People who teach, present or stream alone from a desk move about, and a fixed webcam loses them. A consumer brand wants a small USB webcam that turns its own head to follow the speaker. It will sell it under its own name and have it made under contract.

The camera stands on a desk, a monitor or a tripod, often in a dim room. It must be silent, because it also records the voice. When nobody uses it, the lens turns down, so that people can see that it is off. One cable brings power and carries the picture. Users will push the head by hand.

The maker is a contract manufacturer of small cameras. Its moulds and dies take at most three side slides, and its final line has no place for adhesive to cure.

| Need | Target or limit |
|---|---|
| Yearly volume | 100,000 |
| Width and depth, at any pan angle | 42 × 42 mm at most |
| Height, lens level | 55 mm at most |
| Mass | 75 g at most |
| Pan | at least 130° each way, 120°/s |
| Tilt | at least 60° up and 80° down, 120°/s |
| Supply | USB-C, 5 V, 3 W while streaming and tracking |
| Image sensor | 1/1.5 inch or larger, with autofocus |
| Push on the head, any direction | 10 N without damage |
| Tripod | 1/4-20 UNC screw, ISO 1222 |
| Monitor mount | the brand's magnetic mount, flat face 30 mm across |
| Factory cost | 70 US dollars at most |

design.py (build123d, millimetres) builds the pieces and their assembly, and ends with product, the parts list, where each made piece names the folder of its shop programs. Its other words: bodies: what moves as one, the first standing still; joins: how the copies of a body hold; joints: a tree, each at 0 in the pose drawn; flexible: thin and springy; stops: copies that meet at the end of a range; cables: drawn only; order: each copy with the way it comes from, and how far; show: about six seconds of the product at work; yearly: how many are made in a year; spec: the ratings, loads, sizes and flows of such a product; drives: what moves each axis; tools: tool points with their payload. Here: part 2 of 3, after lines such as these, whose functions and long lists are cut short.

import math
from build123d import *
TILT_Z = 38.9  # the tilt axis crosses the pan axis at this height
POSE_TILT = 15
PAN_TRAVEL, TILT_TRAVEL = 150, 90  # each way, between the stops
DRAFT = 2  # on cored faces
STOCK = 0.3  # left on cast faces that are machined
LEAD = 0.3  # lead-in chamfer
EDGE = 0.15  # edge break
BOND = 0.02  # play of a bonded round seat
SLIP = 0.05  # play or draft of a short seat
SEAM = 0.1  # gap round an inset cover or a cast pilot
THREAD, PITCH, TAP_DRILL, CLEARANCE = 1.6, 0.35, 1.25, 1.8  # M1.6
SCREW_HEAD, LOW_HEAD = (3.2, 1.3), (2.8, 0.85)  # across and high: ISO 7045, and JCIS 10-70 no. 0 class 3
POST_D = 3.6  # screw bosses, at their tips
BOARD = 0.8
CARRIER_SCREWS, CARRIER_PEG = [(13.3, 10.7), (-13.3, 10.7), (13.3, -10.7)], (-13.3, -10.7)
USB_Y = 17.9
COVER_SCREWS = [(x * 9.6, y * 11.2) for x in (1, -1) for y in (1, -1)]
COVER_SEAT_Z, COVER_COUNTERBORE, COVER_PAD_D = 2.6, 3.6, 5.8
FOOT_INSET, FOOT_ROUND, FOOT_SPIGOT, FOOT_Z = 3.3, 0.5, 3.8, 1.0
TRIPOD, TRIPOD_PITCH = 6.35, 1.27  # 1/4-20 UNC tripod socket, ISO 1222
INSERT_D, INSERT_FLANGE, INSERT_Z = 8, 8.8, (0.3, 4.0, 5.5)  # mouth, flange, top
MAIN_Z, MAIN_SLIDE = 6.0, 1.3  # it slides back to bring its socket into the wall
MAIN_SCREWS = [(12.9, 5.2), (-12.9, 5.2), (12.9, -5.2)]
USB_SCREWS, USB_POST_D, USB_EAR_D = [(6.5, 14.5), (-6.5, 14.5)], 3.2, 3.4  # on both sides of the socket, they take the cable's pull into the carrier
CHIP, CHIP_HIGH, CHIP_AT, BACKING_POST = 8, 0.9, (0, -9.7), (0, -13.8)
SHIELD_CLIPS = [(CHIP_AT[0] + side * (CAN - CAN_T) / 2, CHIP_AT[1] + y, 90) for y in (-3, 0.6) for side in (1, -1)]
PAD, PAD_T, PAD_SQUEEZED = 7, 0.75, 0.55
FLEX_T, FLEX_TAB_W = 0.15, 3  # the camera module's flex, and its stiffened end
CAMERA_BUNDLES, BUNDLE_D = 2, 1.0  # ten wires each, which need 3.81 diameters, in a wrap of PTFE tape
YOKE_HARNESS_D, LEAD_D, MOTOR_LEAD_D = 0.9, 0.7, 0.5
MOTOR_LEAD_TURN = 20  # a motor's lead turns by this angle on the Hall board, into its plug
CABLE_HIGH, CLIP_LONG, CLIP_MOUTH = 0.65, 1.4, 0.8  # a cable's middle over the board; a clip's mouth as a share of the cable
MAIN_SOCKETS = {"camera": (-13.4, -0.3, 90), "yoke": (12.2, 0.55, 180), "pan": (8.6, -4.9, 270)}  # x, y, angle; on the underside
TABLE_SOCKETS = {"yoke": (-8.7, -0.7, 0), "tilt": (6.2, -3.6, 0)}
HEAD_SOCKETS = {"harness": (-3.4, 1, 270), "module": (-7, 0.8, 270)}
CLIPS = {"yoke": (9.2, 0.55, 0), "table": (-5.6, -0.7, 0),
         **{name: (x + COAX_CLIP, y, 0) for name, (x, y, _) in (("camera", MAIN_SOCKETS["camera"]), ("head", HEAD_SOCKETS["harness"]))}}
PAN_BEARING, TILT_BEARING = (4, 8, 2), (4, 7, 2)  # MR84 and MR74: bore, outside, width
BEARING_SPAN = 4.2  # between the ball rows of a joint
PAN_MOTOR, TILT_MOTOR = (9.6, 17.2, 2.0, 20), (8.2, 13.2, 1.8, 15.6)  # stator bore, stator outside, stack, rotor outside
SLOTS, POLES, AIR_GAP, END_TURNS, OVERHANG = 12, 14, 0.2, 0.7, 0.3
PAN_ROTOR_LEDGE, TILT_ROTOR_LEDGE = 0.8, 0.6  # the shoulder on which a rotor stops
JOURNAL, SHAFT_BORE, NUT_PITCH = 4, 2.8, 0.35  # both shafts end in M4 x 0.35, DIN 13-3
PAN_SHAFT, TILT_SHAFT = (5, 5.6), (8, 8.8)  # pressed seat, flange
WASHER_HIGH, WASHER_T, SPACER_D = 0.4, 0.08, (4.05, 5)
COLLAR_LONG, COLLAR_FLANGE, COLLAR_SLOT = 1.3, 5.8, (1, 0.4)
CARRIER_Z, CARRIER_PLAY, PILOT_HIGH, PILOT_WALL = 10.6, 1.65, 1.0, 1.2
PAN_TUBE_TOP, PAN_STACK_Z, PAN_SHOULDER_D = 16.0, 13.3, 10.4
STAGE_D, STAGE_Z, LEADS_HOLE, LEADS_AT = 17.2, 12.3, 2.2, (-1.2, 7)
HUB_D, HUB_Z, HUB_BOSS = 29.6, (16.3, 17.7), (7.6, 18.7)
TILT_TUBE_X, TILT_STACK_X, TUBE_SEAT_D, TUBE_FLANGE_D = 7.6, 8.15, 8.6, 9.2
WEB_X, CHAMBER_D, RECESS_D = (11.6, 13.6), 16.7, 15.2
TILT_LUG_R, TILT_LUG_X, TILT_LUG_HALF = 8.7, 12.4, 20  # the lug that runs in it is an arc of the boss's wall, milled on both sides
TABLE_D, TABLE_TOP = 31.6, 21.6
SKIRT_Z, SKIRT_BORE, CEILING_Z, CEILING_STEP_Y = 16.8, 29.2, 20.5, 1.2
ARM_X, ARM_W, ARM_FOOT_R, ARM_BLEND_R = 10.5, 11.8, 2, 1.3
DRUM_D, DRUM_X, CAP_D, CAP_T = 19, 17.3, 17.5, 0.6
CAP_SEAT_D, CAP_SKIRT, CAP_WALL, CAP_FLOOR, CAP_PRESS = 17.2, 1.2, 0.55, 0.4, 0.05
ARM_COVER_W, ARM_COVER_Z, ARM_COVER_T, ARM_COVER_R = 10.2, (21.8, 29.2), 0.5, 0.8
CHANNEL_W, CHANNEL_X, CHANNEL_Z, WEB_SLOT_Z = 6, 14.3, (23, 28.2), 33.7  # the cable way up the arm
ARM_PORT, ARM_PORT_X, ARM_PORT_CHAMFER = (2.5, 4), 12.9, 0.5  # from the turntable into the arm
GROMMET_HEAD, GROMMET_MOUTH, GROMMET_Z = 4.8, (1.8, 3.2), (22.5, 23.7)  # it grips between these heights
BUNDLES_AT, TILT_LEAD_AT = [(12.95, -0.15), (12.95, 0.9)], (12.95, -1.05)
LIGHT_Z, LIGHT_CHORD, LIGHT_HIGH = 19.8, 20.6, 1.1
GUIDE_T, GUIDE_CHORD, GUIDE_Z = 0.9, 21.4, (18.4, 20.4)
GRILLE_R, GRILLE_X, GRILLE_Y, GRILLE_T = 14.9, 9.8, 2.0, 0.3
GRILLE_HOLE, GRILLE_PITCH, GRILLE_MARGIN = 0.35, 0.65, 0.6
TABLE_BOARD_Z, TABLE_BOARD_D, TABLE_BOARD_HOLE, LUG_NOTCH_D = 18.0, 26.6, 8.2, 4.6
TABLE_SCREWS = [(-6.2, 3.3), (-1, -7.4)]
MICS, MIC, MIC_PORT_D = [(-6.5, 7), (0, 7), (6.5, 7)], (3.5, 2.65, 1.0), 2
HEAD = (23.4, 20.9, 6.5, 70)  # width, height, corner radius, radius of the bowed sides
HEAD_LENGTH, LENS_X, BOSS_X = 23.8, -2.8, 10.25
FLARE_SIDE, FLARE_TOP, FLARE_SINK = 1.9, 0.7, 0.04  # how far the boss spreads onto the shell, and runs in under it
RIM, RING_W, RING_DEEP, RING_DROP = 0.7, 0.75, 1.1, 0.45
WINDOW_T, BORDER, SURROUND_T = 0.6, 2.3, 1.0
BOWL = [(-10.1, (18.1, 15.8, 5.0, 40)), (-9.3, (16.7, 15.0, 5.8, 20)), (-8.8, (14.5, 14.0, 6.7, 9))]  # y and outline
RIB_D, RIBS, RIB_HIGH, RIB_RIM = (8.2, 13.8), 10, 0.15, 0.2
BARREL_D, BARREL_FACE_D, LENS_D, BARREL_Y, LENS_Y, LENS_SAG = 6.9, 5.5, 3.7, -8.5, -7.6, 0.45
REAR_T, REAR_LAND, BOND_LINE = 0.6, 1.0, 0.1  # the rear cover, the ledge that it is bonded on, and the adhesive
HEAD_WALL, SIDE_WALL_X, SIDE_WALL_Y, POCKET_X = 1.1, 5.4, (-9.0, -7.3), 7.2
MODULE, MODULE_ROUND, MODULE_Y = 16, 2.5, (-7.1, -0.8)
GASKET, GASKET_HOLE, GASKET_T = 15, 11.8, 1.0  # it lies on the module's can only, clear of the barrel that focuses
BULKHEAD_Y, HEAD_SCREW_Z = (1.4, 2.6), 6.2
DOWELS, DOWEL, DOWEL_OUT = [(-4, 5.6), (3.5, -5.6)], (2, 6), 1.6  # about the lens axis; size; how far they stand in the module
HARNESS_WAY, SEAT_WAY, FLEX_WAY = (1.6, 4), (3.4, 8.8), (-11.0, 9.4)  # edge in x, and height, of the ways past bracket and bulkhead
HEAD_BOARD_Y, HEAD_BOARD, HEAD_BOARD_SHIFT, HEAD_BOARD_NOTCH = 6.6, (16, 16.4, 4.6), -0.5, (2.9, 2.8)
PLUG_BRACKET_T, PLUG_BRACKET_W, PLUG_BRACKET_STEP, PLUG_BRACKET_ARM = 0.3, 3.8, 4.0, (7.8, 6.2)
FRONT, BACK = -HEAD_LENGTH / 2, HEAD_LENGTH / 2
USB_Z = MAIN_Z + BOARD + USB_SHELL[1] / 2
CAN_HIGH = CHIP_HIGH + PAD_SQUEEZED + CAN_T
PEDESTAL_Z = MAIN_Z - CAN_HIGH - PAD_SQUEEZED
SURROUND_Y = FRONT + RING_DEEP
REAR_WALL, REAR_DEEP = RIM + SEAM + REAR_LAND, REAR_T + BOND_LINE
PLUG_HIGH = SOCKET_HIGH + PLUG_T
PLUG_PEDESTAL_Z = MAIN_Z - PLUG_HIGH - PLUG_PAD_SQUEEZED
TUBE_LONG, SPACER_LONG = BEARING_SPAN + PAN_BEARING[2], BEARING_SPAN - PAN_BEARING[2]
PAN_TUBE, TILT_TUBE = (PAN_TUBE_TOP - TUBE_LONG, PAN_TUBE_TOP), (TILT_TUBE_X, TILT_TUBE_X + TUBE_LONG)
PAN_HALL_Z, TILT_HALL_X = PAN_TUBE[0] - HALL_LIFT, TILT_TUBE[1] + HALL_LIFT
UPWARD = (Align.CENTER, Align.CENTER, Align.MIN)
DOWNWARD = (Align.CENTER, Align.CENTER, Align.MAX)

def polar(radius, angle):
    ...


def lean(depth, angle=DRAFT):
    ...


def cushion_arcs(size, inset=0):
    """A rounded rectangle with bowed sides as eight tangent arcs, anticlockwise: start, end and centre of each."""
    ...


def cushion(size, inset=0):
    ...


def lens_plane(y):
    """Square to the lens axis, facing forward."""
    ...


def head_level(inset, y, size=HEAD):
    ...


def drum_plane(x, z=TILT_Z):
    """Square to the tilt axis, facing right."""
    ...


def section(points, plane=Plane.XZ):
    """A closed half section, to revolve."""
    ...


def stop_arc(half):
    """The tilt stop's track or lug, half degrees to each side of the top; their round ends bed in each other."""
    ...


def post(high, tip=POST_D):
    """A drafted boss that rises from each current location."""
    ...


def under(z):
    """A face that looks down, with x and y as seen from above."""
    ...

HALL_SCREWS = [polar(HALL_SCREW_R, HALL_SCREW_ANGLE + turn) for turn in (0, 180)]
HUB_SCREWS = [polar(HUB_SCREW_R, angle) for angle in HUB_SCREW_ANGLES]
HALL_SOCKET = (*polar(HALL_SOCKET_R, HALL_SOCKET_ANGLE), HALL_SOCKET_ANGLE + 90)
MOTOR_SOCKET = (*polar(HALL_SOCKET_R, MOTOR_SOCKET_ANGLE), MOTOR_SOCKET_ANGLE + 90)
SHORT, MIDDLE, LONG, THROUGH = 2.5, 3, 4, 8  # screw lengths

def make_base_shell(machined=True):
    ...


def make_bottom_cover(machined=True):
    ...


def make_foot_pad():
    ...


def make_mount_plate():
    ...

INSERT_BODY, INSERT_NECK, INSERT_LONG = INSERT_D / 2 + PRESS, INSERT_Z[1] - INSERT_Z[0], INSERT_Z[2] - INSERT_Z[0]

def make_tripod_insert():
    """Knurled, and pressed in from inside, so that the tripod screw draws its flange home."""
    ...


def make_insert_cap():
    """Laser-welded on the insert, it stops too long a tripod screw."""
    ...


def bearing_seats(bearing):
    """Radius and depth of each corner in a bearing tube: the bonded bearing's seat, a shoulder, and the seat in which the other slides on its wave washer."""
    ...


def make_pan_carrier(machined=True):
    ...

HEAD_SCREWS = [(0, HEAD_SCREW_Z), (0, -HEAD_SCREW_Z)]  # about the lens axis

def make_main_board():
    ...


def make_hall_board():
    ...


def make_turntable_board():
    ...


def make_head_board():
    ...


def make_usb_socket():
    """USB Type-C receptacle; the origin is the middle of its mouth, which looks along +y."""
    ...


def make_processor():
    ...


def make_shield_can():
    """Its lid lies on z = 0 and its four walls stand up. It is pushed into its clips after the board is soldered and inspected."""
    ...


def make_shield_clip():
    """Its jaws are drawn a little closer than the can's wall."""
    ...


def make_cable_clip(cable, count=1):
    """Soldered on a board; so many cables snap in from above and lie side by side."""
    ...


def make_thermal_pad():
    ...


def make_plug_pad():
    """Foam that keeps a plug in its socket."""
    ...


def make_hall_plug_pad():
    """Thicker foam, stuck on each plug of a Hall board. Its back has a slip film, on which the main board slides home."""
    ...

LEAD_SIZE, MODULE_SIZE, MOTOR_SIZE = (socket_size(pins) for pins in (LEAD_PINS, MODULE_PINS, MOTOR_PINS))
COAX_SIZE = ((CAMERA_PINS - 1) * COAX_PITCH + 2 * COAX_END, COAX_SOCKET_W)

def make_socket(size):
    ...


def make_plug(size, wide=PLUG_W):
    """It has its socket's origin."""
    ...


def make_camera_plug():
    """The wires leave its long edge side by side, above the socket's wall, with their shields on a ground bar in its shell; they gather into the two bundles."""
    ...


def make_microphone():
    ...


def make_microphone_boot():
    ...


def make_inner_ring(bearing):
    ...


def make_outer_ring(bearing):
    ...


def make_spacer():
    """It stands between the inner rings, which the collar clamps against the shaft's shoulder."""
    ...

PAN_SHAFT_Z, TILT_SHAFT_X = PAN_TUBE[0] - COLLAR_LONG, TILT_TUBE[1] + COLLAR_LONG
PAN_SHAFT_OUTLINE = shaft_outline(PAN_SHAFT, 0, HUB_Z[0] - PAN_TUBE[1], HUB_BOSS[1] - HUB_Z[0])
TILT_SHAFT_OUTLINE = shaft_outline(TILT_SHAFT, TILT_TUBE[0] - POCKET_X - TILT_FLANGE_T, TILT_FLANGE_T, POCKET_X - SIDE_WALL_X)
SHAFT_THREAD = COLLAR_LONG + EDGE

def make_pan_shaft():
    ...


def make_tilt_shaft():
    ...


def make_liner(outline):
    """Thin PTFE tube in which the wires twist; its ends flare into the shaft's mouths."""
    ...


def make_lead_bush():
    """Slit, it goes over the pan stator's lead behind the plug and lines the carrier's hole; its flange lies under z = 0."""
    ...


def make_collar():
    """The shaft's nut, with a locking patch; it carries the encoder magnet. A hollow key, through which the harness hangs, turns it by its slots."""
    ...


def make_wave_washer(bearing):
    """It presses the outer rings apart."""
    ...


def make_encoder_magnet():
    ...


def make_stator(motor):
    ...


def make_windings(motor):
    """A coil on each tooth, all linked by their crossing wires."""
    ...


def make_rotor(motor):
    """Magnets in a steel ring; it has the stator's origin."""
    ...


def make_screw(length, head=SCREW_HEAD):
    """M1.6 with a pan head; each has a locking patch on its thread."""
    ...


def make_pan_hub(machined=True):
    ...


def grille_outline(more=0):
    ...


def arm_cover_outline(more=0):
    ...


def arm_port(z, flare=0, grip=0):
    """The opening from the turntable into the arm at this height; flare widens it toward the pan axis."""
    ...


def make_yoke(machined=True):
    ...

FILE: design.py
def grille_holes():
    columns = range(-int(GRILLE_R / GRILLE_PITCH), int(GRILLE_R / GRILLE_PITCH))
    grid = [(i * GRILLE_PITCH, GRILLE_Y + GRILLE_MARGIN + j * GRILLE_PITCH) for i in columns for j in range(len(columns) // 2)]
    return [(x, y) for x, y in grid if x < GRILLE_X - GRILLE_MARGIN and math.hypot(x, y) < GRILLE_R - GRILLE_MARGIN]


def make_grille():
    with BuildPart() as grille:
        holes = [Wire.make_circle(GRILLE_HOLE / 2, Plane(origin=at)) for at in grille_holes()]
        extrude(Face(grille_outline().wire(), holes), GRILLE_T, dir=(0, 0, 1), clean=False)
    return grille.part


def make_arm_cover():
    with BuildPart() as cover:
        extrude(arm_cover_outline(), ARM_COVER_T)
    return cover.part


def make_grommet():
    """Squeezed in the arm's port, it grips the cables, so that neither joint's twist reaches the other; they go in through its slit."""
    (low, high), mouth = GROMMET_Z, CEILING_Z + ARM_PORT_CHAMFER - SEAM
    with BuildPart() as grommet:
        loft([arm_port(mouth, grip=SEAM), arm_port(CHANNEL_Z[0], grip=SEAM)], ruled=True)
        with BuildSketch(Plane.XY.offset(CHANNEL_Z[0])):
            with Locations((ARM_PORT_X, 0)):
                RectangleRounded(ARM_PORT[0] + 2 * SEAM, GROMMET_HEAD, ARM_COVER_R / 2)
        extrude(amount=high - CHANNEL_Z[0])
        with BuildSketch(Plane.XY.offset(mouth)):  # a funnel, in which the cables bend
            with Locations((ARM_PORT_X - SEAM, 0)):
                RectangleRounded(*GROMMET_MOUTH, BUNDLE_D / 2)
        extrude(amount=low - mouth, taper=3 * DRAFT, mode=Mode.SUBTRACT)
        with BuildSketch(Plane.XY.offset(mouth)):
            with Locations(*BUNDLES_AT):
                Circle(BUNDLE_D / 2)
            with Locations(TILT_LEAD_AT):
                Circle(LEAD_D / 2)
            with Locations(BUNDLES_AT[-1]):
                Rectangle(2 * SEAM, GROMMET_HEAD, align=(Align.CENTER, Align.MAX))
        extrude(amount=high - mouth, mode=Mode.SUBTRACT)
    return grommet.part


CAP_SEAT, CAP_LONG = (CAP_SEAT_D + CAP_PRESS) / 2, CAP_SKIRT + CAP_T
CAP_OUTLINE = [(CAP_SEAT - SEAM, 0), (CAP_SEAT, LEAD), (CAP_SEAT, CAP_SKIRT), (CAP_D / 2, CAP_SKIRT), (CAP_D / 2, CAP_LONG)]
CAP_INSIDE = (CAP_SEAT_D / 2 - CAP_WALL, CAP_LONG - CAP_FLOOR)


def make_drum_cap():
    """Its skirt is pressed into the drum; its face shows the rings that the lathe leaves."""
    with BuildPart() as cap:
        revolve(section([(0, CAP_INSIDE[1]), CAP_INSIDE, (CAP_INSIDE[0], 0), *CAP_OUTLINE, (0, CAP_LONG)]), Axis.Z)
    return cap.part


def make_light_guide():
    """A bar that fills the window, on a flange that is bonded behind the skirt."""
    back = SKIRT_BORE / 2 - lean(CEILING_Z - SKIRT_Z, 1.5)
    with BuildPart() as guide:
        with BuildSketch(Plane.XZ):
            with Locations((0, LIGHT_Z)):
                SlotOverall(LIGHT_CHORD, LIGHT_HIGH)
        extrude(amount=TABLE_D)
        Cylinder(TABLE_D / 2, 2 * TABLE_TOP, mode=Mode.INTERSECT)
        with BuildSketch(Plane.XY.offset(GUIDE_Z[0])):
            Circle(back)
            Rectangle(GUIDE_CHORD, TABLE_D, align=(Align.CENTER, Align.MAX), mode=Mode.INTERSECT)
        extrude(amount=GUIDE_Z[1] - GUIDE_Z[0])
        Cylinder(back - GUIDE_T, 2 * TABLE_TOP, mode=Mode.SUBTRACT)
    return guide.part


TUBE_SHOULDER = TILT_STACK_X + TILT_MOTOR[2] - TILT_TUBE[0]
TUBE_WEB = WEB_X[0] - TILT_TUBE[0]
TUBE_NECK, TUBE_SEAT = (TILT_MOTOR[0] - BOND) / 2, (TUBE_SEAT_D - BOND) / 2
TUBE_OUTLINE = [(TUBE_NECK - EDGE, 0), (TUBE_NECK, EDGE), (TUBE_NECK, TUBE_SHOULDER), (TUBE_FLANGE_D / 2, TUBE_SHOULDER), (TUBE_FLANGE_D / 2, TUBE_WEB),
                (TUBE_SEAT, TUBE_WEB), (TUBE_SEAT, TUBE_LONG - LEAD), (TUBE_SEAT - EDGE, TUBE_LONG)]
TUBE_INSIDE = bearing_seats(TILT_BEARING)


def make_tilt_bearing_tube():
    """It reaches into the head's boss and carries the tilt stator. Spigot and flange are bonded in the drum's web, so that nothing closes the seat in which the outer bearing slides."""
    with BuildPart() as tube:
        revolve(section([*TUBE_OUTLINE, *reversed(TUBE_INSIDE)]), Axis.Z)
    return tube.part


# ================================================================ head
def head_side(y, z):
    """The point of the shell's right side at this place, and its outward normal."""
    (_, end, side), (_, _, corner) = cushion_arcs(HEAD)[:2]
    centre, radius = (side, HEAD[3]) if abs(z) <= end[1] else (corner, HEAD[2])
    rise = math.copysign(abs(z) - centre[1], z)
    run = math.sqrt(radius**2 - rise**2)
    return Vector(LENS_X + centre[0] + run, y, z), Vector(run, 0, rise) / radius


def boss_flare(spokes=32, rings=7):
    """The blend from the round boss onto the shell: each spoke leaves the boss along its axis and lands along the shell."""
    angles = [90 + 360 * k / spokes for k in range(spokes)]
    ring = lambda points: Wire([Edge.make_spline(points, periodic=True, parameters=list(range(spokes + 1)))])

    def spoke(angle, t):
        across, up = polar(1, angle)
        rim = Vector(BOSS_X, *polar(DRUM_D / 2, angle))
        landing, normal = head_side(*polar(DRUM_D / 2 + FLARE_SIDE * across**2 + FLARE_TOP * up**2, angle))
        knee = rim + Vector((landing - rim).dot(normal) / normal.X, 0, 0)
        return rim * (1 - t) ** 2 + knee * 2 * t * (1 - t) + (landing - normal * FLARE_SINK) * t**2

    outside = [ring([spoke(angle, k / (rings - 1)) for angle in angles]) for k in range(rings)]
    root = ring([Vector(LENS_X, *polar(DRUM_D / 2, angle)) for angle in angles])
    return Solid(Shell([Face(outside[0]), *Shell.make_loft(outside).faces(), *Shell.make_loft([outside[-1], root], ruled=True).faces(), Face(root)]))


def make_head_shell(machined=True):
    near, far = BULKHEAD_Y
    seat, rotor_x = (TILT_MOTOR[3] + BOND) / 2, TILT_STACK_X - OVERHANG
    shoulder, bore, right = seat - TILT_ROTOR_LEDGE, TILT_SHAFT[0] / 2, LENS_X + HEAD[0] / 2
    with BuildPart() as shell:
        extrude(head_level(0, BACK), HEAD_LENGTH)
        fillet(shell.edges().group_by(Axis.Y)[0] + shell.edges().group_by(Axis.Y)[-1], EDGE)
        add(boss_flare())
        with BuildSketch(drum_plane(BOSS_X, 0)):  # tilt stop lug
            add(stop_arc(TILT_LUG_HALF))
            if machined:
                Circle(TILT_LUG_R, mode=Mode.INTERSECT)
        extrude(amount=TILT_LUG_X - BOSS_X, dir=(1, 0, 0))
        with BuildPart(mode=Mode.SUBTRACT):  # the rooms before and behind the bulkhead
            loft([head_level(HEAD_WALL, FRONT), head_level(HEAD_WALL + lean(near - FRONT, 1), near)], ruled=True)
            loft([head_level(REAR_WALL + lean(BACK - far, 1), far), head_level(REAR_WALL, BACK)], ruled=True)
            with BuildSketch(lens_plane(far)):
                for edge, high in (HARNESS_WAY, SEAT_WAY):
                    with Locations((edge - LENS_X, 0)):
                        RectangleRounded(SIDE_WALL_X - edge - EDGE, high, 0.8, align=(Align.MIN, Align.CENTER))
                with Locations((FLEX_WAY[0] - LENS_X, 0)):
                    SlotOverall(FLEX_WAY[1], 1.3, rotation=90, align=(Align.CENTER, Align.MIN))
            extrude(amount=far - near)
            wall = [(right, SIDE_WALL_Y[0] - 0.9), (SIDE_WALL_X + lean(near - SIDE_WALL_Y[1], 1), SIDE_WALL_Y[1]), (SIDE_WALL_X, near), (SIDE_WALL_X, far),
                    (SIDE_WALL_X + lean(BACK - far, 1), BACK), (right, BACK)]
            extrude(section(wall, Plane.XY), HEAD[1], both=True, mode=Mode.SUBTRACT)  # the thick wall that holds the shaft
        with Locations(*[Location((LENS_X, far, z), (-90, 0, 0)) for _, z in HEAD_SCREWS]):
            post(HEAD_BOARD_Y - far, POST_D - 0.2)
        if machined:
            pocket = [(SIDE_WALL_X - LEAD, 0), (SIDE_WALL_X - LEAD, bore), (POCKET_X - EDGE, bore), (POCKET_X, bore + EDGE), (POCKET_X, shoulder - SLIP),
                      (rotor_x, shoulder), (rotor_x, seat), (TILT_LUG_X, seat), (TILT_LUG_X, 0)]
            extrude(head_level(RIM, FRONT), -(RING_DEEP + SURROUND_T), mode=Mode.SUBTRACT)
            extrude(head_level(RIM, BACK), REAR_DEEP, mode=Mode.SUBTRACT)
            with Locations(lens_plane(near)):
                with Locations(*DOWELS):
                    Hole((DOWEL[0] + BOND) / 2, far - near)
            with Locations(*[Location((LENS_X, HEAD_BOARD_Y, z), (-90, 0, 0)) for _, z in HEAD_SCREWS]):
                Hole(CLEARANCE / 2, HEAD_BOARD_Y - near)
        else:
            pocket = [(POCKET_X, 0), (POCKET_X, shoulder - SLIP), (rotor_x, shoulder), (rotor_x, seat - STOCK - lean(TILT_LUG_X - rotor_x)),
                      (TILT_LUG_X, seat - STOCK), (TILT_LUG_X, 0)]
        revolve(section(pocket, Plane.XY), Axis.X, mode=Mode.SUBTRACT)
    return shell.part


def make_rear_cover():
    with BuildPart() as cover:
        extrude(cushion(HEAD, RIM + SEAM), REAR_T)
    return cover.part


def make_plug_bracket():
    """Under both head screws, it keeps the two plugs in their sockets and the harness in its clip."""
    t, step, end = PLUG_BRACKET_T, PLUG_BRACKET_STEP, HEAD_SCREW_Z + PLUG_BRACKET_W / 2
    with BuildPart() as bracket:
        with BuildSketch(Plane.YZ):
            with BuildLine():
                FilletPolyline((-end, t / 2), (-step, t / 2), (-step, PLUG_HIGH + t / 2), (step, PLUG_HIGH + t / 2), (step, t / 2), (end, t / 2), radius=1.5 * t)
            trace(line_width=t)
        extrude(amount=PLUG_BRACKET_W / 2, both=True)
        with BuildSketch(Plane.XY.offset(PLUG_HIGH)):
            RectangleRounded(*PLUG_BRACKET_ARM, t, align=(Align.MAX, Align.CENTER))
        extrude(amount=t)
        with Locations(*HEAD_SCREWS):
            Hole(CLEARANCE / 2)
    return bracket.part


def make_red_ring():
    """Its face slopes in toward the window."""
    outer, inner = RIM + SLIP, RIM + SLIP + RING_W
    with BuildPart() as ring:
        extrude(cushion(HEAD, outer), RING_DEEP)
        loft([cushion(HEAD, inner), Plane.XY.offset(RING_DEEP - RING_DROP) * cushion(HEAD, inner), Plane.XY.offset(RING_DEEP) * cushion(HEAD, outer + SLIP)],
             ruled=True, mode=Mode.SUBTRACT)
    return ring.part


def make_window():
    with BuildPart() as window:
        extrude(cushion(HEAD, RIM + SLIP + RING_W + SEAM), WINDOW_T)
    return window.part


def make_lens_surround():
    """A bowl with a flat rim on z = 0 and a ribbed ring round the lens."""
    level = lambda y, size, inset=0: Plane.XY.offset(SURROUND_Y - y) * cushion(size, inset)
    floor = SURROUND_Y - BOWL[-1][0]
    inner, outer = RIB_D[0] / 2, RIB_D[1] / 2
    pitch = (outer - inner - 2 * RIB_RIM) / RIBS
    with BuildPart() as surround:
        extrude(cushion(HEAD, RIM + SEAM), -SURROUND_T)
        loft([level(SURROUND_Y + SURROUND_T, HEAD, HEAD_WALL + LEAD), level(BOWL[1][0] + 0.7 * SURROUND_T, BOWL[1][1], -0.7 * SURROUND_T),
              level(BOWL[2][0] + SURROUND_T, BOWL[2][1], -0.4 * SURROUND_T)])
        loft([cushion(HEAD, BORDER), *[level(*row) for row in BOWL]], mode=Mode.SUBTRACT)
        ribs = [(inner + RIB_RIM + k * pitch / 2, floor + RIB_HIGH * (1 - k % 2)) for k in range(2 * RIBS + 1)]
        revolve(section([(inner, floor - RIB_HIGH), (inner, floor + RIB_HIGH), *ribs, (outer, floor + RIB_HIGH), (outer, floor - RIB_HIGH)]), Axis.Z)
        Hole(inner)
    return surround.part


def make_lens_gasket():
    with BuildPart() as gasket:
        with BuildSketch():
            RectangleRounded(GASKET, GASKET, MODULE_ROUND)
            Circle(GASKET_HOLE / 2, mode=Mode.SUBTRACT)
        extrude(amount=GASKET_T)
    return gasket.part


def make_camera_module():
    """Sensor board, filter and focus motor in one can; its front lies on z = 0."""
    with BuildPart() as module:
        with BuildSketch():
            RectangleRounded(MODULE, MODULE, MODULE_ROUND)
        extrude(amount=MODULE_Y[0] - MODULE_Y[1])
        chamfer(module.edges().group_by(Axis.Z)[-1], LEAD)
        Cylinder(MODULE / 3, MODULE / 4, align=DOWNWARD, mode=Mode.SUBTRACT)
        with Locations(*under(MODULE_Y[0] - MODULE_Y[1])(DOWELS)):  # its maker sets the sensor to these holes
            Hole((DOWEL[0] + BOND) / 2, DOWEL_OUT + LEAD)
    return module.part

def make_lens_barrel():
    top, glass = MODULE_Y[0] - BARREL_Y, MODULE_Y[0] - LENS_Y
    with BuildPart() as barrel:
        revolve(section([(0, -MODULE / 4), (MODULE / 3, -MODULE / 4), (MODULE / 3, 0), (BARREL_D / 2, 0), (BARREL_D / 2, top - EDGE), (BARREL_D / 2 - EDGE, top),
                         (BARREL_FACE_D / 2, top), (LENS_D / 2, glass), (LENS_D / 2, 0), (0, 0)]), Axis.Z)
    return barrel.part


def make_front_lens():
    rim = MODULE_Y[0] - LENS_Y
    with BuildPart() as lens:
        with BuildSketch(Plane.XZ):
            with BuildLine():
                Polyline((0, rim + LENS_SAG), (0, 0), (LENS_D / 2, 0), (LENS_D / 2, rim))
                TangentArc((0, rim + LENS_SAG), (LENS_D / 2, rim), tangent=(1, 0))
            make_face()
        revolve(axis=Axis.Z)
    return lens.part


BRACKET_T = BULKHEAD_Y[0] - MODULE_Y[1]


def make_module_bracket(machined=True):
    """It carries the camera module on z = 0 and leads the sensor's heat back into the bulkhead."""
    with BuildPart() as bracket:
        with BuildSketch():
            RectangleRounded(MODULE, MODULE + 1, MODULE_ROUND + 1)
            with Locations((HARNESS_WAY[0] - LENS_X, 0)):
                RectangleRounded(MODULE, HARNESS_WAY[1], 1, align=(Align.MIN, Align.CENTER), mode=Mode.SUBTRACT)
        extrude(amount=-BRACKET_T, taper=DRAFT)
        if machined:
            with Locations(*HEAD_SCREWS):
                Hole(THREAD / 2)
            with Locations(*DOWELS):
                Hole(DOWEL[0] / 2)
    return bracket.part


def make_dowel():
    """Two are pressed through the bracket, and tie the sensor to the head shell."""
    with BuildPart() as dowel:
        Cylinder(DOWEL[0] / 2, DOWEL[1], align=UPWARD)
        chamfer(dowel.edges().filter_by(GeomType.CIRCLE), 0.2)
    return dowel.part


# ================================================================ places
TURNED_OVER = Rot(180, 0, 0)
HEAD_PLACE = Pos(0, 0, TILT_Z) * Rot(-POSE_TILT, 0, 0)
MAIN_PLACE = Pos(0, 0, MAIN_Z)
PAN_HALL_PLACE = Pos(0, 0, PAN_HALL_Z) * TURNED_OVER
TILT_HALL_PLACE = Location(drum_plane(TILT_HALL_X))
TABLE_PLACE = Pos(0, 0, TABLE_BOARD_Z)
HEAD_BOARD_PLACE = HEAD_PLACE * Pos(LENS_X, HEAD_BOARD_Y, 0) * Rot(-90, 0, 0)


def in_head(y):
    return HEAD_PLACE * Location(lens_plane(y))


def on_drum(x):
    return Location(drum_plane(x))


def on_boss(x):
    return HEAD_PLACE * Location(drum_plane(x, 0))


def on_board(place, x, y, angle=0):
    return place * Pos(x, y, BOARD) * Rot(0, 0, angle)


def under_main(x, y, angle=0):
    return MAIN_PLACE * Pos(x, y) * Rot(0, 0, angle) * TURNED_OVER


LEAD_PLACES = [under_main(*MAIN_SOCKETS["yoke"]), under_main(*MAIN_SOCKETS["pan"]), on_board(PAN_HALL_PLACE, *HALL_SOCKET),
               on_board(TABLE_PLACE, *TABLE_SOCKETS["yoke"]), on_board(TABLE_PLACE, *TABLE_SOCKETS["tilt"]), on_board(TILT_HALL_PLACE, *HALL_SOCKET)]
CAMERA_PLACES = [under_main(*MAIN_SOCKETS["camera"]), on_board(HEAD_BOARD_PLACE, *HEAD_SOCKETS["harness"])]
MODULE_PLACE = on_board(HEAD_BOARD_PLACE, *HEAD_SOCKETS["module"])
MOTOR_PLACES = [on_board(place, *MOTOR_SOCKET) for place in (PAN_HALL_PLACE, TILT_HALL_PLACE)]
CAMERA_CLIP_PLACES = [under_main(*CLIPS["camera"]), on_board(HEAD_BOARD_PLACE, *CLIPS["head"])]
LEAD_CLIP_PLACES = [under_main(*CLIPS["yoke"]), on_board(TABLE_PLACE, *CLIPS["table"])]
PAD_PLACES = [*[Pos(x, y, PLUG_PEDESTAL_Z) * Rot(0, 0, angle) for x, y, angle in MAIN_SOCKETS.values()], *[place * Pos(0, 0, PLUG_HIGH) for place in LEAD_PLACES[3:5]]]
HALL_PAD_PLACES = [place * Pos(0, 0, PLUG_HIGH) for place in (LEAD_PLACES[2], MOTOR_PLACES[0], LEAD_PLACES[5], MOTOR_PLACES[1])]
PAN_BEARING_Z = (PAN_TUBE[0], PAN_TUBE[0] + BEARING_SPAN)  # the first of each pair slides, the second is bonded
TILT_BEARING_X = (TILT_TUBE[0] + BEARING_SPAN, TILT_TUBE[0])

if __name__ == "__main__":
    short_screw, middle_screw, long_screw, through_screw = make_screw(SHORT, LOW_HEAD), *(make_screw(length) for length in (MIDDLE, LONG, THROUGH))
    hall_board, magnet, pad, microphone, boot = make_hall_board(), make_encoder_magnet(), make_thermal_pad(), make_microphone(), make_microphone_boot()
    spacer, collar = make_spacer(), make_collar()
    assembly = Compound(children=[
        Location() * make_base_shell(),  # Base shell-1
        Location() * make_bottom_cover(),  # Bottom cover-1
        Location() * make_foot_pad(),  # Foot pad-1
        Pos(0, 0, FOOT_Z) * make_mount_plate(),  # Mount plate-1
        Pos(0, 0, INSERT_Z[0]) * make_tripod_insert(),  # Tripod insert-1
        Pos(0, 0, INSERT_Z[2]) * make_insert_cap(),  # Insert cap-1
        MAIN_PLACE * make_main_board(),  # Main board-1
        Pos(0, USB_Y, USB_Z) * make_usb_socket(),  # USB socket-1
        Pos(*CHIP_AT, MAIN_Z - CHIP_HIGH) * make_processor(),  # Processor-1
        Pos(*CHIP_AT, MAIN_Z - CAN_HIGH) * make_shield_can(),  # Shield can-1
        *[under_main(*at) * make_shield_clip() for at in SHIELD_CLIPS],  # Shield clip
        *[Pos(*CHIP_AT, z) * pad for z in (MAIN_Z - CHIP_HIGH - PAD_T, PEDESTAL_Z)],  # Thermal pad
        Location() * make_pan_carrier(),  # Pan carrier-1
        *[Pos(0, 0, z) * make_outer_ring(PAN_BEARING) for z in PAN_BEARING_Z],  # Pan bearing outer ring
        *[Pos(0, 0, z) * make_inner_ring(PAN_BEARING) for z in PAN_BEARING_Z],  # Pan bearing inner ring
        Pos(0, 0, PAN_BEARING_Z[0] + PAN_BEARING[2]) * spacer,  # Pan spacer-1
        Pos(0, 0, PAN_STACK_Z) * make_stator(PAN_MOTOR),  # Pan stator-1
        Pos(0, 0, PAN_STACK_Z) * make_windings(PAN_MOTOR),  # Pan windings-1
        Pos(*LEADS_AT, CARRIER_Z) * make_lead_bush(),  # Lead bush-1
        Pos(0, 0, PAN_STACK_Z) * make_rotor(PAN_MOTOR),  # Pan rotor-1
        Pos(0, 0, PAN_SHAFT_Z) * make_pan_shaft(),  # Pan shaft-1
        Pos(0, 0, PAN_SHAFT_Z) * make_liner(PAN_SHAFT_OUTLINE),  # Pan liner-1
        Pos(0, 0, PAN_BEARING_Z[0] + PAN_BEARING[2]) * make_wave_washer(PAN_BEARING),  # Pan wave washer-1
        Pos(0, 0, PAN_SHAFT_Z) * collar,  # Pan collar-1
        Pos(0, 0, PAN_SHAFT_Z) * magnet,  # Encoder magnet-1
        PAN_HALL_PLACE * hall_board,  # Hall board-1
        Location() * make_pan_hub(),  # Pan hub-1
        TABLE_PLACE * make_turntable_board(),  # Turntable board-1
        *[on_board(TABLE_PLACE, *at) * microphone for at in MICS],  # Microphone
        *[on_board(TABLE_PLACE, *at) * boot for at in MICS],  # Microphone boot
        Location() * make_yoke(),  # Yoke-1
        Location() * make_light_guide(),  # Light guide-1
        Pos(0, 0, TABLE_TOP - GRILLE_T) * make_grille(),  # Grille-1
        Location(drum_plane(ARM_X, sum(ARM_COVER_Z) / 2)) * make_arm_cover(),  # Arm cover-1
        Location() * make_grommet(),  # Grommet-1
        on_drum(DRUM_X - CAP_LONG) * make_drum_cap(),  # Drum cap-1
        on_drum(TILT_TUBE[0]) * make_tilt_bearing_tube(),  # Tilt bearing tube-1
        *[on_drum(x) * make_outer_ring(TILT_BEARING) for x in TILT_BEARING_X],  # Tilt bearing outer ring
        *[on_drum(x) * make_inner_ring(TILT_BEARING) for x in TILT_BEARING_X],  # Tilt bearing inner ring
        on_boss(TILT_TUBE[0] + TILT_BEARING[2]) * spacer,  # Tilt spacer-1
        on_drum(TILT_STACK_X + TILT_MOTOR[2]) * TURNED_OVER * make_stator(TILT_MOTOR),  # Tilt stator-1
        on_drum(TILT_STACK_X + TILT_MOTOR[2]) * TURNED_OVER * make_windings(TILT_MOTOR),  # Tilt windings-1
        on_boss(TILT_STACK_X) * make_rotor(TILT_MOTOR),  # Tilt rotor-1
        on_boss(TILT_SHAFT_X) * TURNED_OVER * make_tilt_shaft(),  # Tilt shaft-1
        on_boss(TILT_SHAFT_X) * TURNED_OVER * make_liner(TILT_SHAFT_OUTLINE),  # Tilt liner-1
        on_drum(TILT_BEARING_X[0] - WASHER_HIGH) * make_wave_washer(TILT_BEARING),  # Tilt wave washer-1
        on_boss(TILT_SHAFT_X) * TURNED_OVER * collar,  # Tilt collar-1
        on_boss(TILT_SHAFT_X) * TURNED_OVER * magnet,  # Encoder magnet-2
        TILT_HALL_PLACE * hall_board,  # Hall board-2
        HEAD_PLACE * make_head_shell(),  # Head shell-1
        in_head(SURROUND_Y) * make_red_ring(),  # Red ring-1
        in_head(SURROUND_Y) * make_window(),  # Window-1
        in_head(SURROUND_Y) * make_lens_surround(),  # Lens surround-1
        in_head(MODULE_Y[0]) * make_lens_gasket(),  # Lens gasket-1
        in_head(MODULE_Y[0]) * make_camera_module(),  # Camera module-1
        in_head(MODULE_Y[0]) * make_lens_barrel(),  # Lens barrel-1
        in_head(MODULE_Y[0]) * make_front_lens(),  # Front lens-1
        in_head(MODULE_Y[1]) * make_module_bracket(),  # Module bracket-1
        *[in_head(MODULE_Y[1] - DOWEL_OUT + DOWEL[1]) * Pos(*at) * make_dowel() for at in DOWELS],  # Dowel
        HEAD_BOARD_PLACE * make_head_board(),  # Head board-1
        on_board(HEAD_BOARD_PLACE, 0, 0) * make_plug_bracket(),  # Plug bracket-1
        in_head(BACK) * make_rear_cover(),  # Rear cover-1
        *[place * make_socket(LEAD_SIZE) for place in LEAD_PLACES],  # Lead socket
        *[place * make_plug(LEAD_SIZE) for place in LEAD_PLACES],  # Lead plug
        *[place * make_socket(COAX_SIZE) for place in CAMERA_PLACES],  # Camera socket
        *[place * make_camera_plug() for place in CAMERA_PLACES],  # Camera plug
        MODULE_PLACE * make_socket(MODULE_SIZE),  # Module socket-1
        MODULE_PLACE * make_plug(MODULE_SIZE, FLEX_TAB_W),  # Module plug-1
        *[place * make_socket(MOTOR_SIZE) for place in MOTOR_PLACES],  # Motor socket
        *[place * make_plug(MOTOR_SIZE) for place in MOTOR_PLACES],  # Motor plug
        *[place * make_cable_clip(BUNDLE_D, CAMERA_BUNDLES) for place in CAMERA_CLIP_PLACES],  # Camera clip
        *[place * make_cable_clip(YOKE_HARNESS_D) for place in LEAD_CLIP_PLACES],  # Lead clip
        *[place * make_plug_pad() for place in PAD_PLACES],  # Plug pad
        *[place * make_hall_plug_pad() for place in HALL_PAD_PLACES],  # Hall plug pad
        *[on_board(place, *at) * short_screw for place in (PAN_HALL_PLACE, TILT_HALL_PLACE) for at in HALL_SCREWS],  # Short screw
        *[on_board(TABLE_PLACE, *at) * short_screw for at in TABLE_SCREWS],  # Short screw
        *[place * short_screw for place in under(MAIN_Z)(USB_SCREWS)],  # Short screw
        *[place * middle_screw for place in under(MAIN_Z)(MAIN_SCREWS) + under(HUB_Z[0])(HUB_SCREWS)],  # Middle screw
        *[place * long_screw for place in under(CARRIER_Z)(CARRIER_SCREWS) + under(COVER_SEAT_Z)(COVER_SCREWS)],  # Long screw
        *[on_board(HEAD_BOARD_PLACE, *at) * Pos(0, 0, PLUG_BRACKET_T) * through_screw for at in HEAD_SCREWS],  # Head screw
    ])


# ================================================================ product
def copies(piece, *numbers):
    return [f"{piece}-{number}" for number in numbers or (1,)]


def each(*pieces):
    return [f"{piece}-1" for piece in pieces]


def made(folder, material, finish):
    return {"folder": folder, "material": material, "finish": finish}


def bought(name, material, finish, grams):
    return {"bought": name, "material": material, "finish": finish, "grams": grams}


def at(place, x=0, y=0, z=0):
    return [round(v, 3) for v in (place * Pos(x, y, z)).position]


def way(place, x=0, y=0, z=1):
    return [round(v, 6) for v in (place * Pos(x, y, z)).position - place.position]


def put(names, side, travel):
    return {"put": [names] if isinstance(names, str) else names, "from": side, "travel": travel}


def bearing_rings(joint, number):
    return [f"{joint} bearing outer ring-{number}", f"{joint} bearing inner ring-{number}"]


def fitted_board(group, board, side, sockets, more=()):
    """A board with its sockets and other parts."""
    return {"group": group, "steps": [{"put": [board]}, put(sockets, side, 4), *more]}


def plug_end(body, place, size, out, end=1):
    """Where a lead meets an end of its plug: out says whether it leaves or arrives."""
    return [body, at(place, end * size[0] / 2, 0, CABLE_HIGH), way(place, end * out, 0, 0)]


def clipped(body, place, heading, across=0):
    """Into a clip and out of it."""
    return [[body, at(place, side * heading * CLIP_LONG / 2, across, CABLE_HIGH), way(place, heading, 0, 0)] for side in (-1, 1)]


def through(body, *points):
    place = HEAD_PLACE if body == "head" else Location()
    return [[body, at(place, *point), way(place, *heading)] for point, heading in points]


def motor_lead(body, place, socket, coil):
    """Three wires in one sleeve: from a coil behind the Hall board, through the board's gap to their plug."""
    bend, (x, y) = 3 * MOTOR_LEAD_D + SLIP, (LEADS_AT[0], -LEADS_AT[1])
    rise, heading = BOARD + CABLE_HIGH, MOTOR_SOCKET[2] + MOTOR_LEAD_TURN
    turn = polar(bend, heading)
    points = [(coil, UP), ((x, y, rise - bend), UP), ((x - turn[0], y - turn[1], rise), (*polar(-1, heading), 0))]
    return {"d": MOTOR_LEAD_D, "finish": "black rubber",
            "through": [*[[body, at(place, *point), way(place, *heading)] for point, heading in points], plug_end(body, socket, MOTOR_SIZE, -1)]}


def camera_bundle(k):
    """Ten of the harness's wires, from the fan of one plug to that of the other; it is threaded first, from the head down."""
    across, (in_base, under_top, in_arm, behind_module) = (0.5 - k) * BUNDLE_D, BUNDLE_WAYS[k]
    return {"d": BUNDLE_D, "finish": "black rubber", "through": [
        *clipped("base", CAMERA_CLIP_PLACES[0], 1, across), *through("base", *in_base),
        *through("yoke", *under_top, *[((*BUNDLES_AT[k], z), UP) for z in GROMMET_Z], *in_arm),
        *through("head", *behind_module), *clipped("head", CAMERA_CLIP_PLACES[1], -1, across)]}


UP, DOWN, RIGHT, LEFT, FORWARD, REARWARD = [0, 0, 1], [0, 0, -1], [1, 0, 0], [-1, 0, 0], [0, -1, 0], [0, 1, 0]
AHEAD, BEHIND = way(HEAD_PLACE, *FORWARD), way(HEAD_PLACE, *REARWARD)
FLEX_Z = -HEAD_SOCKETS["module"][1]
BUNDLE_WAYS = [  # point and heading: in the base, under the turntable's top, in arm and drum, and in the head
    ([((-5.72, -0.86, 6.3), (0.86, 0, 0.52)), ((-3.56, -0.72, 6.86), (0.99, 0.17, -0.04)), ((-0.28, -0.54, 10.34), (-0.09, -0.14, 1))],
     [((-0.72, 0.12, 17.1), (-0.08, -0.36, 0.96)), ((3, -2.18, 19.8), (0.97, -0.09, -0.28)), ((9.64, -0.14, 19.36), (1, 0.01, -0.06))],
     [((12.52, -0.36, 27.32), (-0.01, -0.17, 0.99)), ((13.54, -0.44, 31), (0.52, 0.09, 0.85)), ((16.16, -0.44, 35.98), (0.04, -0.02, 1)), ((12.94, -0.54, 39.36), (-1, -0.03, -0.01))],
     [((6.88, -0.4, -0.42), (-0.97, 0.23, -0.08)), ((3.46, 3.36, -0.96), (-0.22, 0.97, -0.11)), ((3.2, 4.6, -1.1), (-0.2, 0.97, -0.12)), ((-0.34, 8.04, -1.5), (-1, 0.03, 0.02))]),
    ([((-5.9, 0.62, 6.3), (0.75, 0.34, 0.58)), ((-2.76, 0.94, 6.9), (0.98, -0.26, -0.19)), ((0.7, -0.26, 10.02), (-0.04, -0.01, 1))],
     [((0.2, -0.56, 16.68), (-0.09, 0.13, 1)), ((3.66, 0.72, 19.9), (0.99, 0.17, -0.17)), ((9.62, 0.98, 19.36), (1, -0.01, -0.06))],
     [((12.36, 0.64, 27.36), (-0.16, -0.17, 0.97)), ((13.24, 0.5, 31.42), (0.61, 0.1, 0.78)), ((16.14, 0.58, 36.02), (0.03, -0.03, 1)), ((12.82, 0.46, 39.46), (-1, -0.04, 0.05))],
     [((6.9, -0.24, 0.6), (-1, 0, -0.09)), ((3.3, 3.34, 0.04), (-0.16, 0.98, -0.12)), ((3.12, 4.62, -0.1), (-0.14, 0.98, -0.11)), ((-0.2, 8.04, -0.46), (-1, 0.05, -0.04))]),
]
DIE_CAST, SHEET, SHAFT_STEEL, WELDABLE = "aluminium A380", "aluminium 5052-H32", "stainless steel 420", "stainless steel 304"
GUNMETAL, ANODISED, NEAR_BLACK = "#66666b paint", "#66666b anodised aluminium", "#2b2b2e paint"
PAN_DRIVE = f"frameless outer-rotor brushless motor 20 x 3.4, {SLOTS} slots {POLES} poles, 5 V, 20 ohm, 2 mN m, with sleeved lead"
TILT_DRIVE = f"frameless outer-rotor brushless motor 15.6 x 3.2, {SLOTS} slots {POLES} poles, 5 V, 24 ohm, 1 mN m, with sleeved lead"
CAMERA = "autofocus camera module 16 x 16, 1/1.28 inch sensor, 50 megapixels, f/1.8, with locating holes, sensor 0.53 W on 1.25, 1.8 and 2.8 V, focus 2.8 V 0.1 A"
MR84, MR74 = "ball bearing MR84, 4 x 8 x 2, open, greased, static rating 140 N", "ball bearing MR74, 4 x 7 x 2, open, greased, static rating 115 N"
SHAFT_END = {"threads": [{"male": True, "d": JOURNAL, "pitch": NUT_PITCH, "from": [0, 0, 0], "to": [0, 0, SHAFT_THREAD]}]}
COLLAR = {**made("collar", "brass C360", "brass"), "threads": [{"male": False, "d": JOURNAL, "pitch": NUT_PITCH, "from": [0, 0, 0], "to": [0, 0, COLLAR_LONG]}]}

product = {
    "name": "AI tracking PTZ webcam",
    "yearly": 100000,
    "pieces": {
        "Base shell": made("base_shell", DIE_CAST, NEAR_BLACK),
        "Bottom cover": made("bottom_cover", DIE_CAST, NEAR_BLACK),
        "Foot pad": made("foot_pad", "silicone", "dark grey rubber"),
        "Mount plate": made("mount_plate", "steel DC01", "zinc steel"),
        "Tripod insert": {**made("tripod_insert", WELDABLE, "stainless steel"),
                          "threads": [{"male": False, "d": TRIPOD, "pitch": TRIPOD_PITCH, "from": [0, 0, 0], "to": [0, 0, INSERT_LONG]}]},
        "Insert cap": made("insert_cap", WELDABLE, "stainless steel"),
        "Main board": made("main_board", "FR4", "green"),
        "Shield can": made("shield_can", "nickel silver", "nickel"),
        "Thermal pad": made("thermal_pad", "silicone", "grey rubber"),  # ceramic-filled, 3 W/m K
        "Pan carrier": made("pan_carrier", DIE_CAST, "aluminium"),
        "Pan spacer": made("spacer", "brass C360", "brass"),
        "Pan shaft": {**made("pan_shaft", SHAFT_STEEL, "stainless steel"), **SHAFT_END},
        "Pan collar": COLLAR,
        "Pan hub": made("pan_hub", DIE_CAST, "aluminium"),
        "Hall board": made("hall_board", "FR4", "green"),
        "Turntable board": made("turntable_board", "FR4", "green"),
        "Microphone boot": made("microphone_boot", "silicone", "black rubber"),
        "Yoke": made("yoke", DIE_CAST, GUNMETAL),
        "Light guide": made("light_guide", "acrylic", "#1e8cff plastic"),
        "Grille": made("grille", SHEET, ANODISED),
        "Arm cover": made("arm_cover", SHEET, ANODISED),
        "Grommet": made("grommet", "silicone", "black rubber"),
        "Drum cap": made("drum_cap", "aluminium 6061-T6", ANODISED),
        "Tilt bearing tube": made("tilt_bearing_tube", "aluminium 6061-T6", "aluminium"),
        "Tilt spacer": made("spacer", "brass C360", "brass"),
        "Tilt shaft": {**made("tilt_shaft", SHAFT_STEEL, "stainless steel"), **SHAFT_END},
        "Tilt collar": COLLAR,
        "Head shell": made("head_shell", DIE_CAST, GUNMETAL),
        "Red ring": made("red_ring", "PA6", "#e8083a plastic"),
        "Lens surround": made("lens_surround", "PC-ABS", "#2a2a2d plastic"),
        "Lens gasket": made("lens_gasket", "foam", "black foam"),
        "Module bracket": made("module_bracket", DIE_CAST, "aluminium"),
        "Head board": made("head_board", "FR4", "green"),
        "Plug bracket": made("plug_bracket", WELDABLE, "stainless steel"),
        "Plug pad": made("plug_pad", "foam", "black foam"),
        "Hall plug pad": made("hall_plug_pad", "foam", "black foam"),
        "Rear cover": made("rear_cover", SHEET, ANODISED),
        "Pan stator": bought(PAN_DRIVE, "laminated silicon steel", "steel", 1.27),
        "Pan windings": bought(PAN_DRIVE, "copper", "copper", 1.0),
        "Pan rotor": bought(PAN_DRIVE, "steel ring with neodymium magnets", "nickel", 1.35),
        "Tilt stator": bought(TILT_DRIVE, "laminated silicon steel", "steel", 0.69),
        "Tilt windings": bought(TILT_DRIVE, "copper", "copper", 0.47),
        "Tilt rotor": bought(TILT_DRIVE, "steel ring with neodymium magnets", "nickel", 0.77),
        "Pan bearing outer ring": bought(MR84, "bearing steel", "steel", 0.29),
        "Pan bearing inner ring": bought(MR84, "bearing steel", "steel", 0.1),
        "Tilt bearing outer ring": bought(MR74, "bearing steel", "steel", 0.15),
        "Tilt bearing inner ring": bought(MR74, "bearing steel", "steel", 0.08),
        "Pan wave washer": bought("wave spring washer 6.9 x 7.9 x 0.08, free height 0.7, 2 N", "stainless spring steel", "stainless steel", 0.007),
        "Tilt wave washer": bought("wave spring washer 5.9 x 6.9 x 0.08, free height 0.6, 2 N", "stainless spring steel", "stainless steel", 0.006),
        "Lead bush": bought(f"slit flanged insulating bush for a {LEADS_HOLE} hole, silicone", "silicone", "black rubber", 0.01),
        "Pan liner": {**bought("PTFE tube 2.8 x 0.1, cut to length and flared", "PTFE", "white plastic", 0.02), "flexible": True},
        "Tilt liner": {**bought("PTFE tube 2.8 x 0.1, cut to length and flared", "PTFE", "white plastic", 0.02), "flexible": True},
        "Encoder magnet": bought("ring magnet 6.8 x 5 x 0.8, NdFeB, magnetised across", "neodymium", "nickel", 0.1),
        "Camera module": bought(CAMERA, "steel can, sensor and voice coil", "stainless steel", 3.2),
        "Lens barrel": bought(CAMERA, "PC", "#19191b plastic", 0.5),
        "Front lens": bought(CAMERA, "glass", "#1d3550 plastic", 0.02),
        "Window": bought("cover glass 0.6, strengthened and coated, cut to size", "glass", "clear", 0.5),
        "Processor": bought("image processor with stacked memory, BGA 8 x 8, 1.1 V 1.2 W", "epoxy", "black plastic", 0.13),
        "USB socket": bought("USB Type-C receptacle, 16 pins, 5 V 3 A", "stainless steel", "stainless steel", 0.55),
        "Microphone": bought("MEMS microphone 3.5 x 2.65, top port, PDM, 3.3 V", "nickel silver", "nickel", 0.02),
        "Lead socket": bought("board socket, 12 pins at 0.4, keyed, 0.3 A", "LCP", "black plastic", 0.01),
        "Lead plug": bought("wire plug, 12 pins at 0.4, keyed, end entry, 0.3 A", "LCP", "white plastic", 0.02),
        "Camera socket": bought("micro-coaxial board socket, 20 pins in one row at 0.25, shielded, keyed, 0.15 A a pin", "LCP", "black plastic", 0.02),
        "Camera plug": bought("micro-coaxial plug for 44 AWG, 20 pins in one row at 0.25, side entry, with ground bar, keyed, 0.15 A a pin", "LCP", "stainless steel", 0.04),
        "Module socket": bought("board-to-board socket, 30 pins at 0.4, keyed, 0.3 A", "LCP", "black plastic", 0.02),
        "Module plug": bought("board-to-board plug, 30 pins at 0.4, keyed, 0.3 A, soldered on the stiffened end of the module's flex", "LCP", "orange plastic", 0.04),
        "Motor socket": bought("board socket, 6 pins at 0.4, keyed, 0.3 A", "LCP", "black plastic", 0.01),
        "Motor plug": bought("wire plug, 6 pins at 0.4, keyed, end entry, 0.3 A", "LCP", "white plastic", 0.01),
        "Camera clip": bought("surface-mount cable clip for two cables of 1.0", "phosphor bronze", "nickel", 0.006),
        "Lead clip": bought("surface-mount cable clip for 0.9", "phosphor bronze", "nickel", 0.004),
        "Shield clip": bought("surface-mount shield clip for a 0.2 wall", "phosphor bronze", "nickel", 0.005),
        "Dowel": {"bought": f"ISO2338 {DOWEL[0]}x{DOWEL[1]}"},
        "Short screw": {**bought(f"precision screw M1.6x{SHORT}, low pan head, JCIS 10-70 no. 0 class 3", "steel", "zinc steel", 0.06),
                        "threads": [{"male": True, "d": THREAD, "pitch": PITCH, "from": [0, 0, 0], "to": [0, 0, -SHORT]}]},
        "Middle screw": {"bought": f"ISO7045 M1.6x{MIDDLE}"},
        "Long screw": {"bought": f"ISO7045 M1.6x{LONG}"},
        "Head screw": {"bought": f"ISO7045 M1.6x{THROUGH}"},
    },

    "bodies": {
        "base": each("Base shell"),
        "yoke": each("Yoke", "Pan hub", "Pan rotor", "Pan shaft", "Pan liner", "Pan spacer", "Pan collar", "Encoder magnet", "Turntable board", "Light guide", "Grille",
                     "Arm cover", "Grommet", "Drum cap", "Tilt bearing tube", "Tilt wave washer", "Tilt stator", "Tilt windings")
        + copies("Pan bearing inner ring", 1, 2) + copies("Tilt bearing outer ring", 1, 2) + copies("Hall board", 2) + copies("Microphone", 1, 2, 3)
        + copies("Microphone boot", 1, 2, 3) + copies("Lead socket", 4, 5, 6) + copies("Lead plug", 4, 5, 6) + copies("Short screw", 3, 4, 5, 6)
        + copies("Middle screw", 4, 5, 6) + copies("Motor socket", 2) + copies("Motor plug", 2) + copies("Lead clip", 2) + copies("Plug pad", 4, 5)
        + copies("Hall plug pad", 3, 4),
        "head": each("Head shell", "Tilt rotor", "Tilt shaft", "Tilt liner", "Tilt spacer", "Tilt collar", "Red ring", "Window", "Lens surround", "Lens gasket",
                     "Camera module", "Lens barrel", "Front lens", "Module bracket", "Head board", "Module socket", "Module plug", "Plug bracket", "Rear cover")
        + copies("Encoder magnet", 2) + copies("Tilt bearing inner ring", 1, 2) + copies("Camera socket", 2) + copies("Camera plug", 2) + copies("Head screw", 1, 2)
        + copies("Dowel", 1, 2) + copies("Camera clip", 2),
    },
    "joins": [
        *[[*each(piece, seat), "press"] for piece, seat in (
            ("Tripod insert", "Bottom cover"), ("Pan shaft", "Pan hub"), ("Tilt shaft", "Head shell"), ("Grommet", "Yoke"), ("Drum cap", "Yoke"), ("Lead bush", "Pan carrier"))],
        *[[dowel, "Module bracket-1", "press"] for dowel in copies("Dowel", 1, 2)],
        ["Insert cap-1", "Tripod insert-1", "weld"],  # a pulsed laser seam round its edge
        *[[*each(piece, seat), "glue"] for piece, seat in (
            ("Mount plate", "Bottom cover"), ("Pan stator", "Pan carrier"), ("Pan rotor", "Pan hub"), ("Encoder magnet", "Pan collar"),
            ("Light guide", "Yoke"), ("Tilt stator", "Tilt bearing tube"), ("Tilt rotor", "Head shell"), ("Camera module", "Module bracket"),
            ("Lens surround", "Head shell"), ("Window", "Lens surround"), ("Red ring", "Head shell"))],
        ["Encoder magnet-2", "Tilt collar-1", "glue"],
        ["Tilt bearing tube-1", "Yoke-1", "glue"],  # retaining compound in the reamed seat, masked from the paint; it cures on the bench with the flange held home
        ["Rear cover-1", "Head shell-1", "glue"],  # a dispensed bead of reactive hot-melt on the ledge; nothing bears on the cover from inside
        *[[*each(piece, seat), "glue"] for piece, seat in (  # these have an adhesive film, and peel off for service
            ("Foot pad", "Bottom cover"), ("Grille", "Yoke"), ("Arm cover", "Yoke"), ("Thermal pad", "Shield can"), ("Lens gasket", "Camera module"))],
        *[[pad, "Bottom cover-1", "glue"] for pad in copies("Thermal pad", 2) + copies("Plug pad", 1, 2, 3)],  # an adhesive film too
        *[[f"Plug pad-{k}", f"Lead plug-{k}", "glue"] for k in (4, 5)],
        *[[f"Hall plug pad-{k}", plug, "glue"] for k, plug in enumerate(("Lead plug-3", "Motor plug-1", "Lead plug-6", "Motor plug-2"), 1)],
        ["Pan bearing outer ring-2", "Pan carrier-1", "glue"],  # on the bench; the other rings slide or are clamped, so that each joint opens by its collar
        ["Tilt bearing outer ring-2", "Tilt bearing tube-1", "glue"],
        *[[clip, "Shield can-1", "clamp"] for clip in copies("Shield clip", 1, 2, 3, 4)],
        *[[part, board, "solder"] for board, parts in (
            ("Main board-1", each("USB socket", "Processor", "Camera socket", "Camera clip", "Lead clip") + copies("Lead socket", 1, 2) + copies("Shield clip", 1, 2, 3, 4)),
            ("Hall board-1", copies("Lead socket", 3) + copies("Motor socket", 1)), ("Hall board-2", copies("Lead socket", 6) + copies("Motor socket", 2)),
            ("Turntable board-1", copies("Lead socket", 4, 5) + copies("Microphone", 1, 2, 3) + copies("Lead clip", 2)),
            ("Head board-1", each("Module socket") + copies("Camera socket", 2) + copies("Camera clip", 2))) for part in parts],
        # A plug is held by its socket's spring contacts
        *[[f"{kind} plug-{k + 1}", f"{kind} socket-{k + 1}", "press"]
          for kind, places in (("Lead", LEAD_PLACES), ("Camera", CAMERA_PLACES), ("Module", [MODULE_PLACE]), ("Motor", MOTOR_PLACES)) for k in range(len(places))],
    ],
    "joints": [
        {"name": "pan", "type": "hinge", "on": "base", "moves": "yoke", "at": [0, 0, PAN_STACK_Z], "axis": UP, "range": [-PAN_TRAVEL, PAN_TRAVEL]},
        {"name": "tilt", "type": "hinge", "on": "yoke", "moves": "head", "at": [ARM_X, 0, TILT_Z], "axis": LEFT,
         "range": [-TILT_TRAVEL - POSE_TILT, TILT_TRAVEL - POSE_TILT]},
    ],
    "stops": [
        *[{"joint": "pan", "at": end, "between": each("Pan hub", "Pan carrier")} for end in (-PAN_TRAVEL, PAN_TRAVEL)],
        *[{"joint": "tilt", "at": end - POSE_TILT, "between": each("Head shell", "Yoke")} for end in (-TILT_TRAVEL, TILT_TRAVEL)],
    ],
    "drives": [
        {"joint": "pan", "by": each("Pan stator", "Pan rotor"), "rated": 0.002, "peak": 0.004, "speed": 120, "brake": False},
        {"joint": "tilt", "by": each("Tilt stator", "Tilt rotor"), "rated": 0.001, "peak": 0.002, "speed": 120, "brake": False},
    ],
    "tools": [{"on": "Front lens-1", "at": at(in_head(LENS_Y)), "payload_kg": 0}],
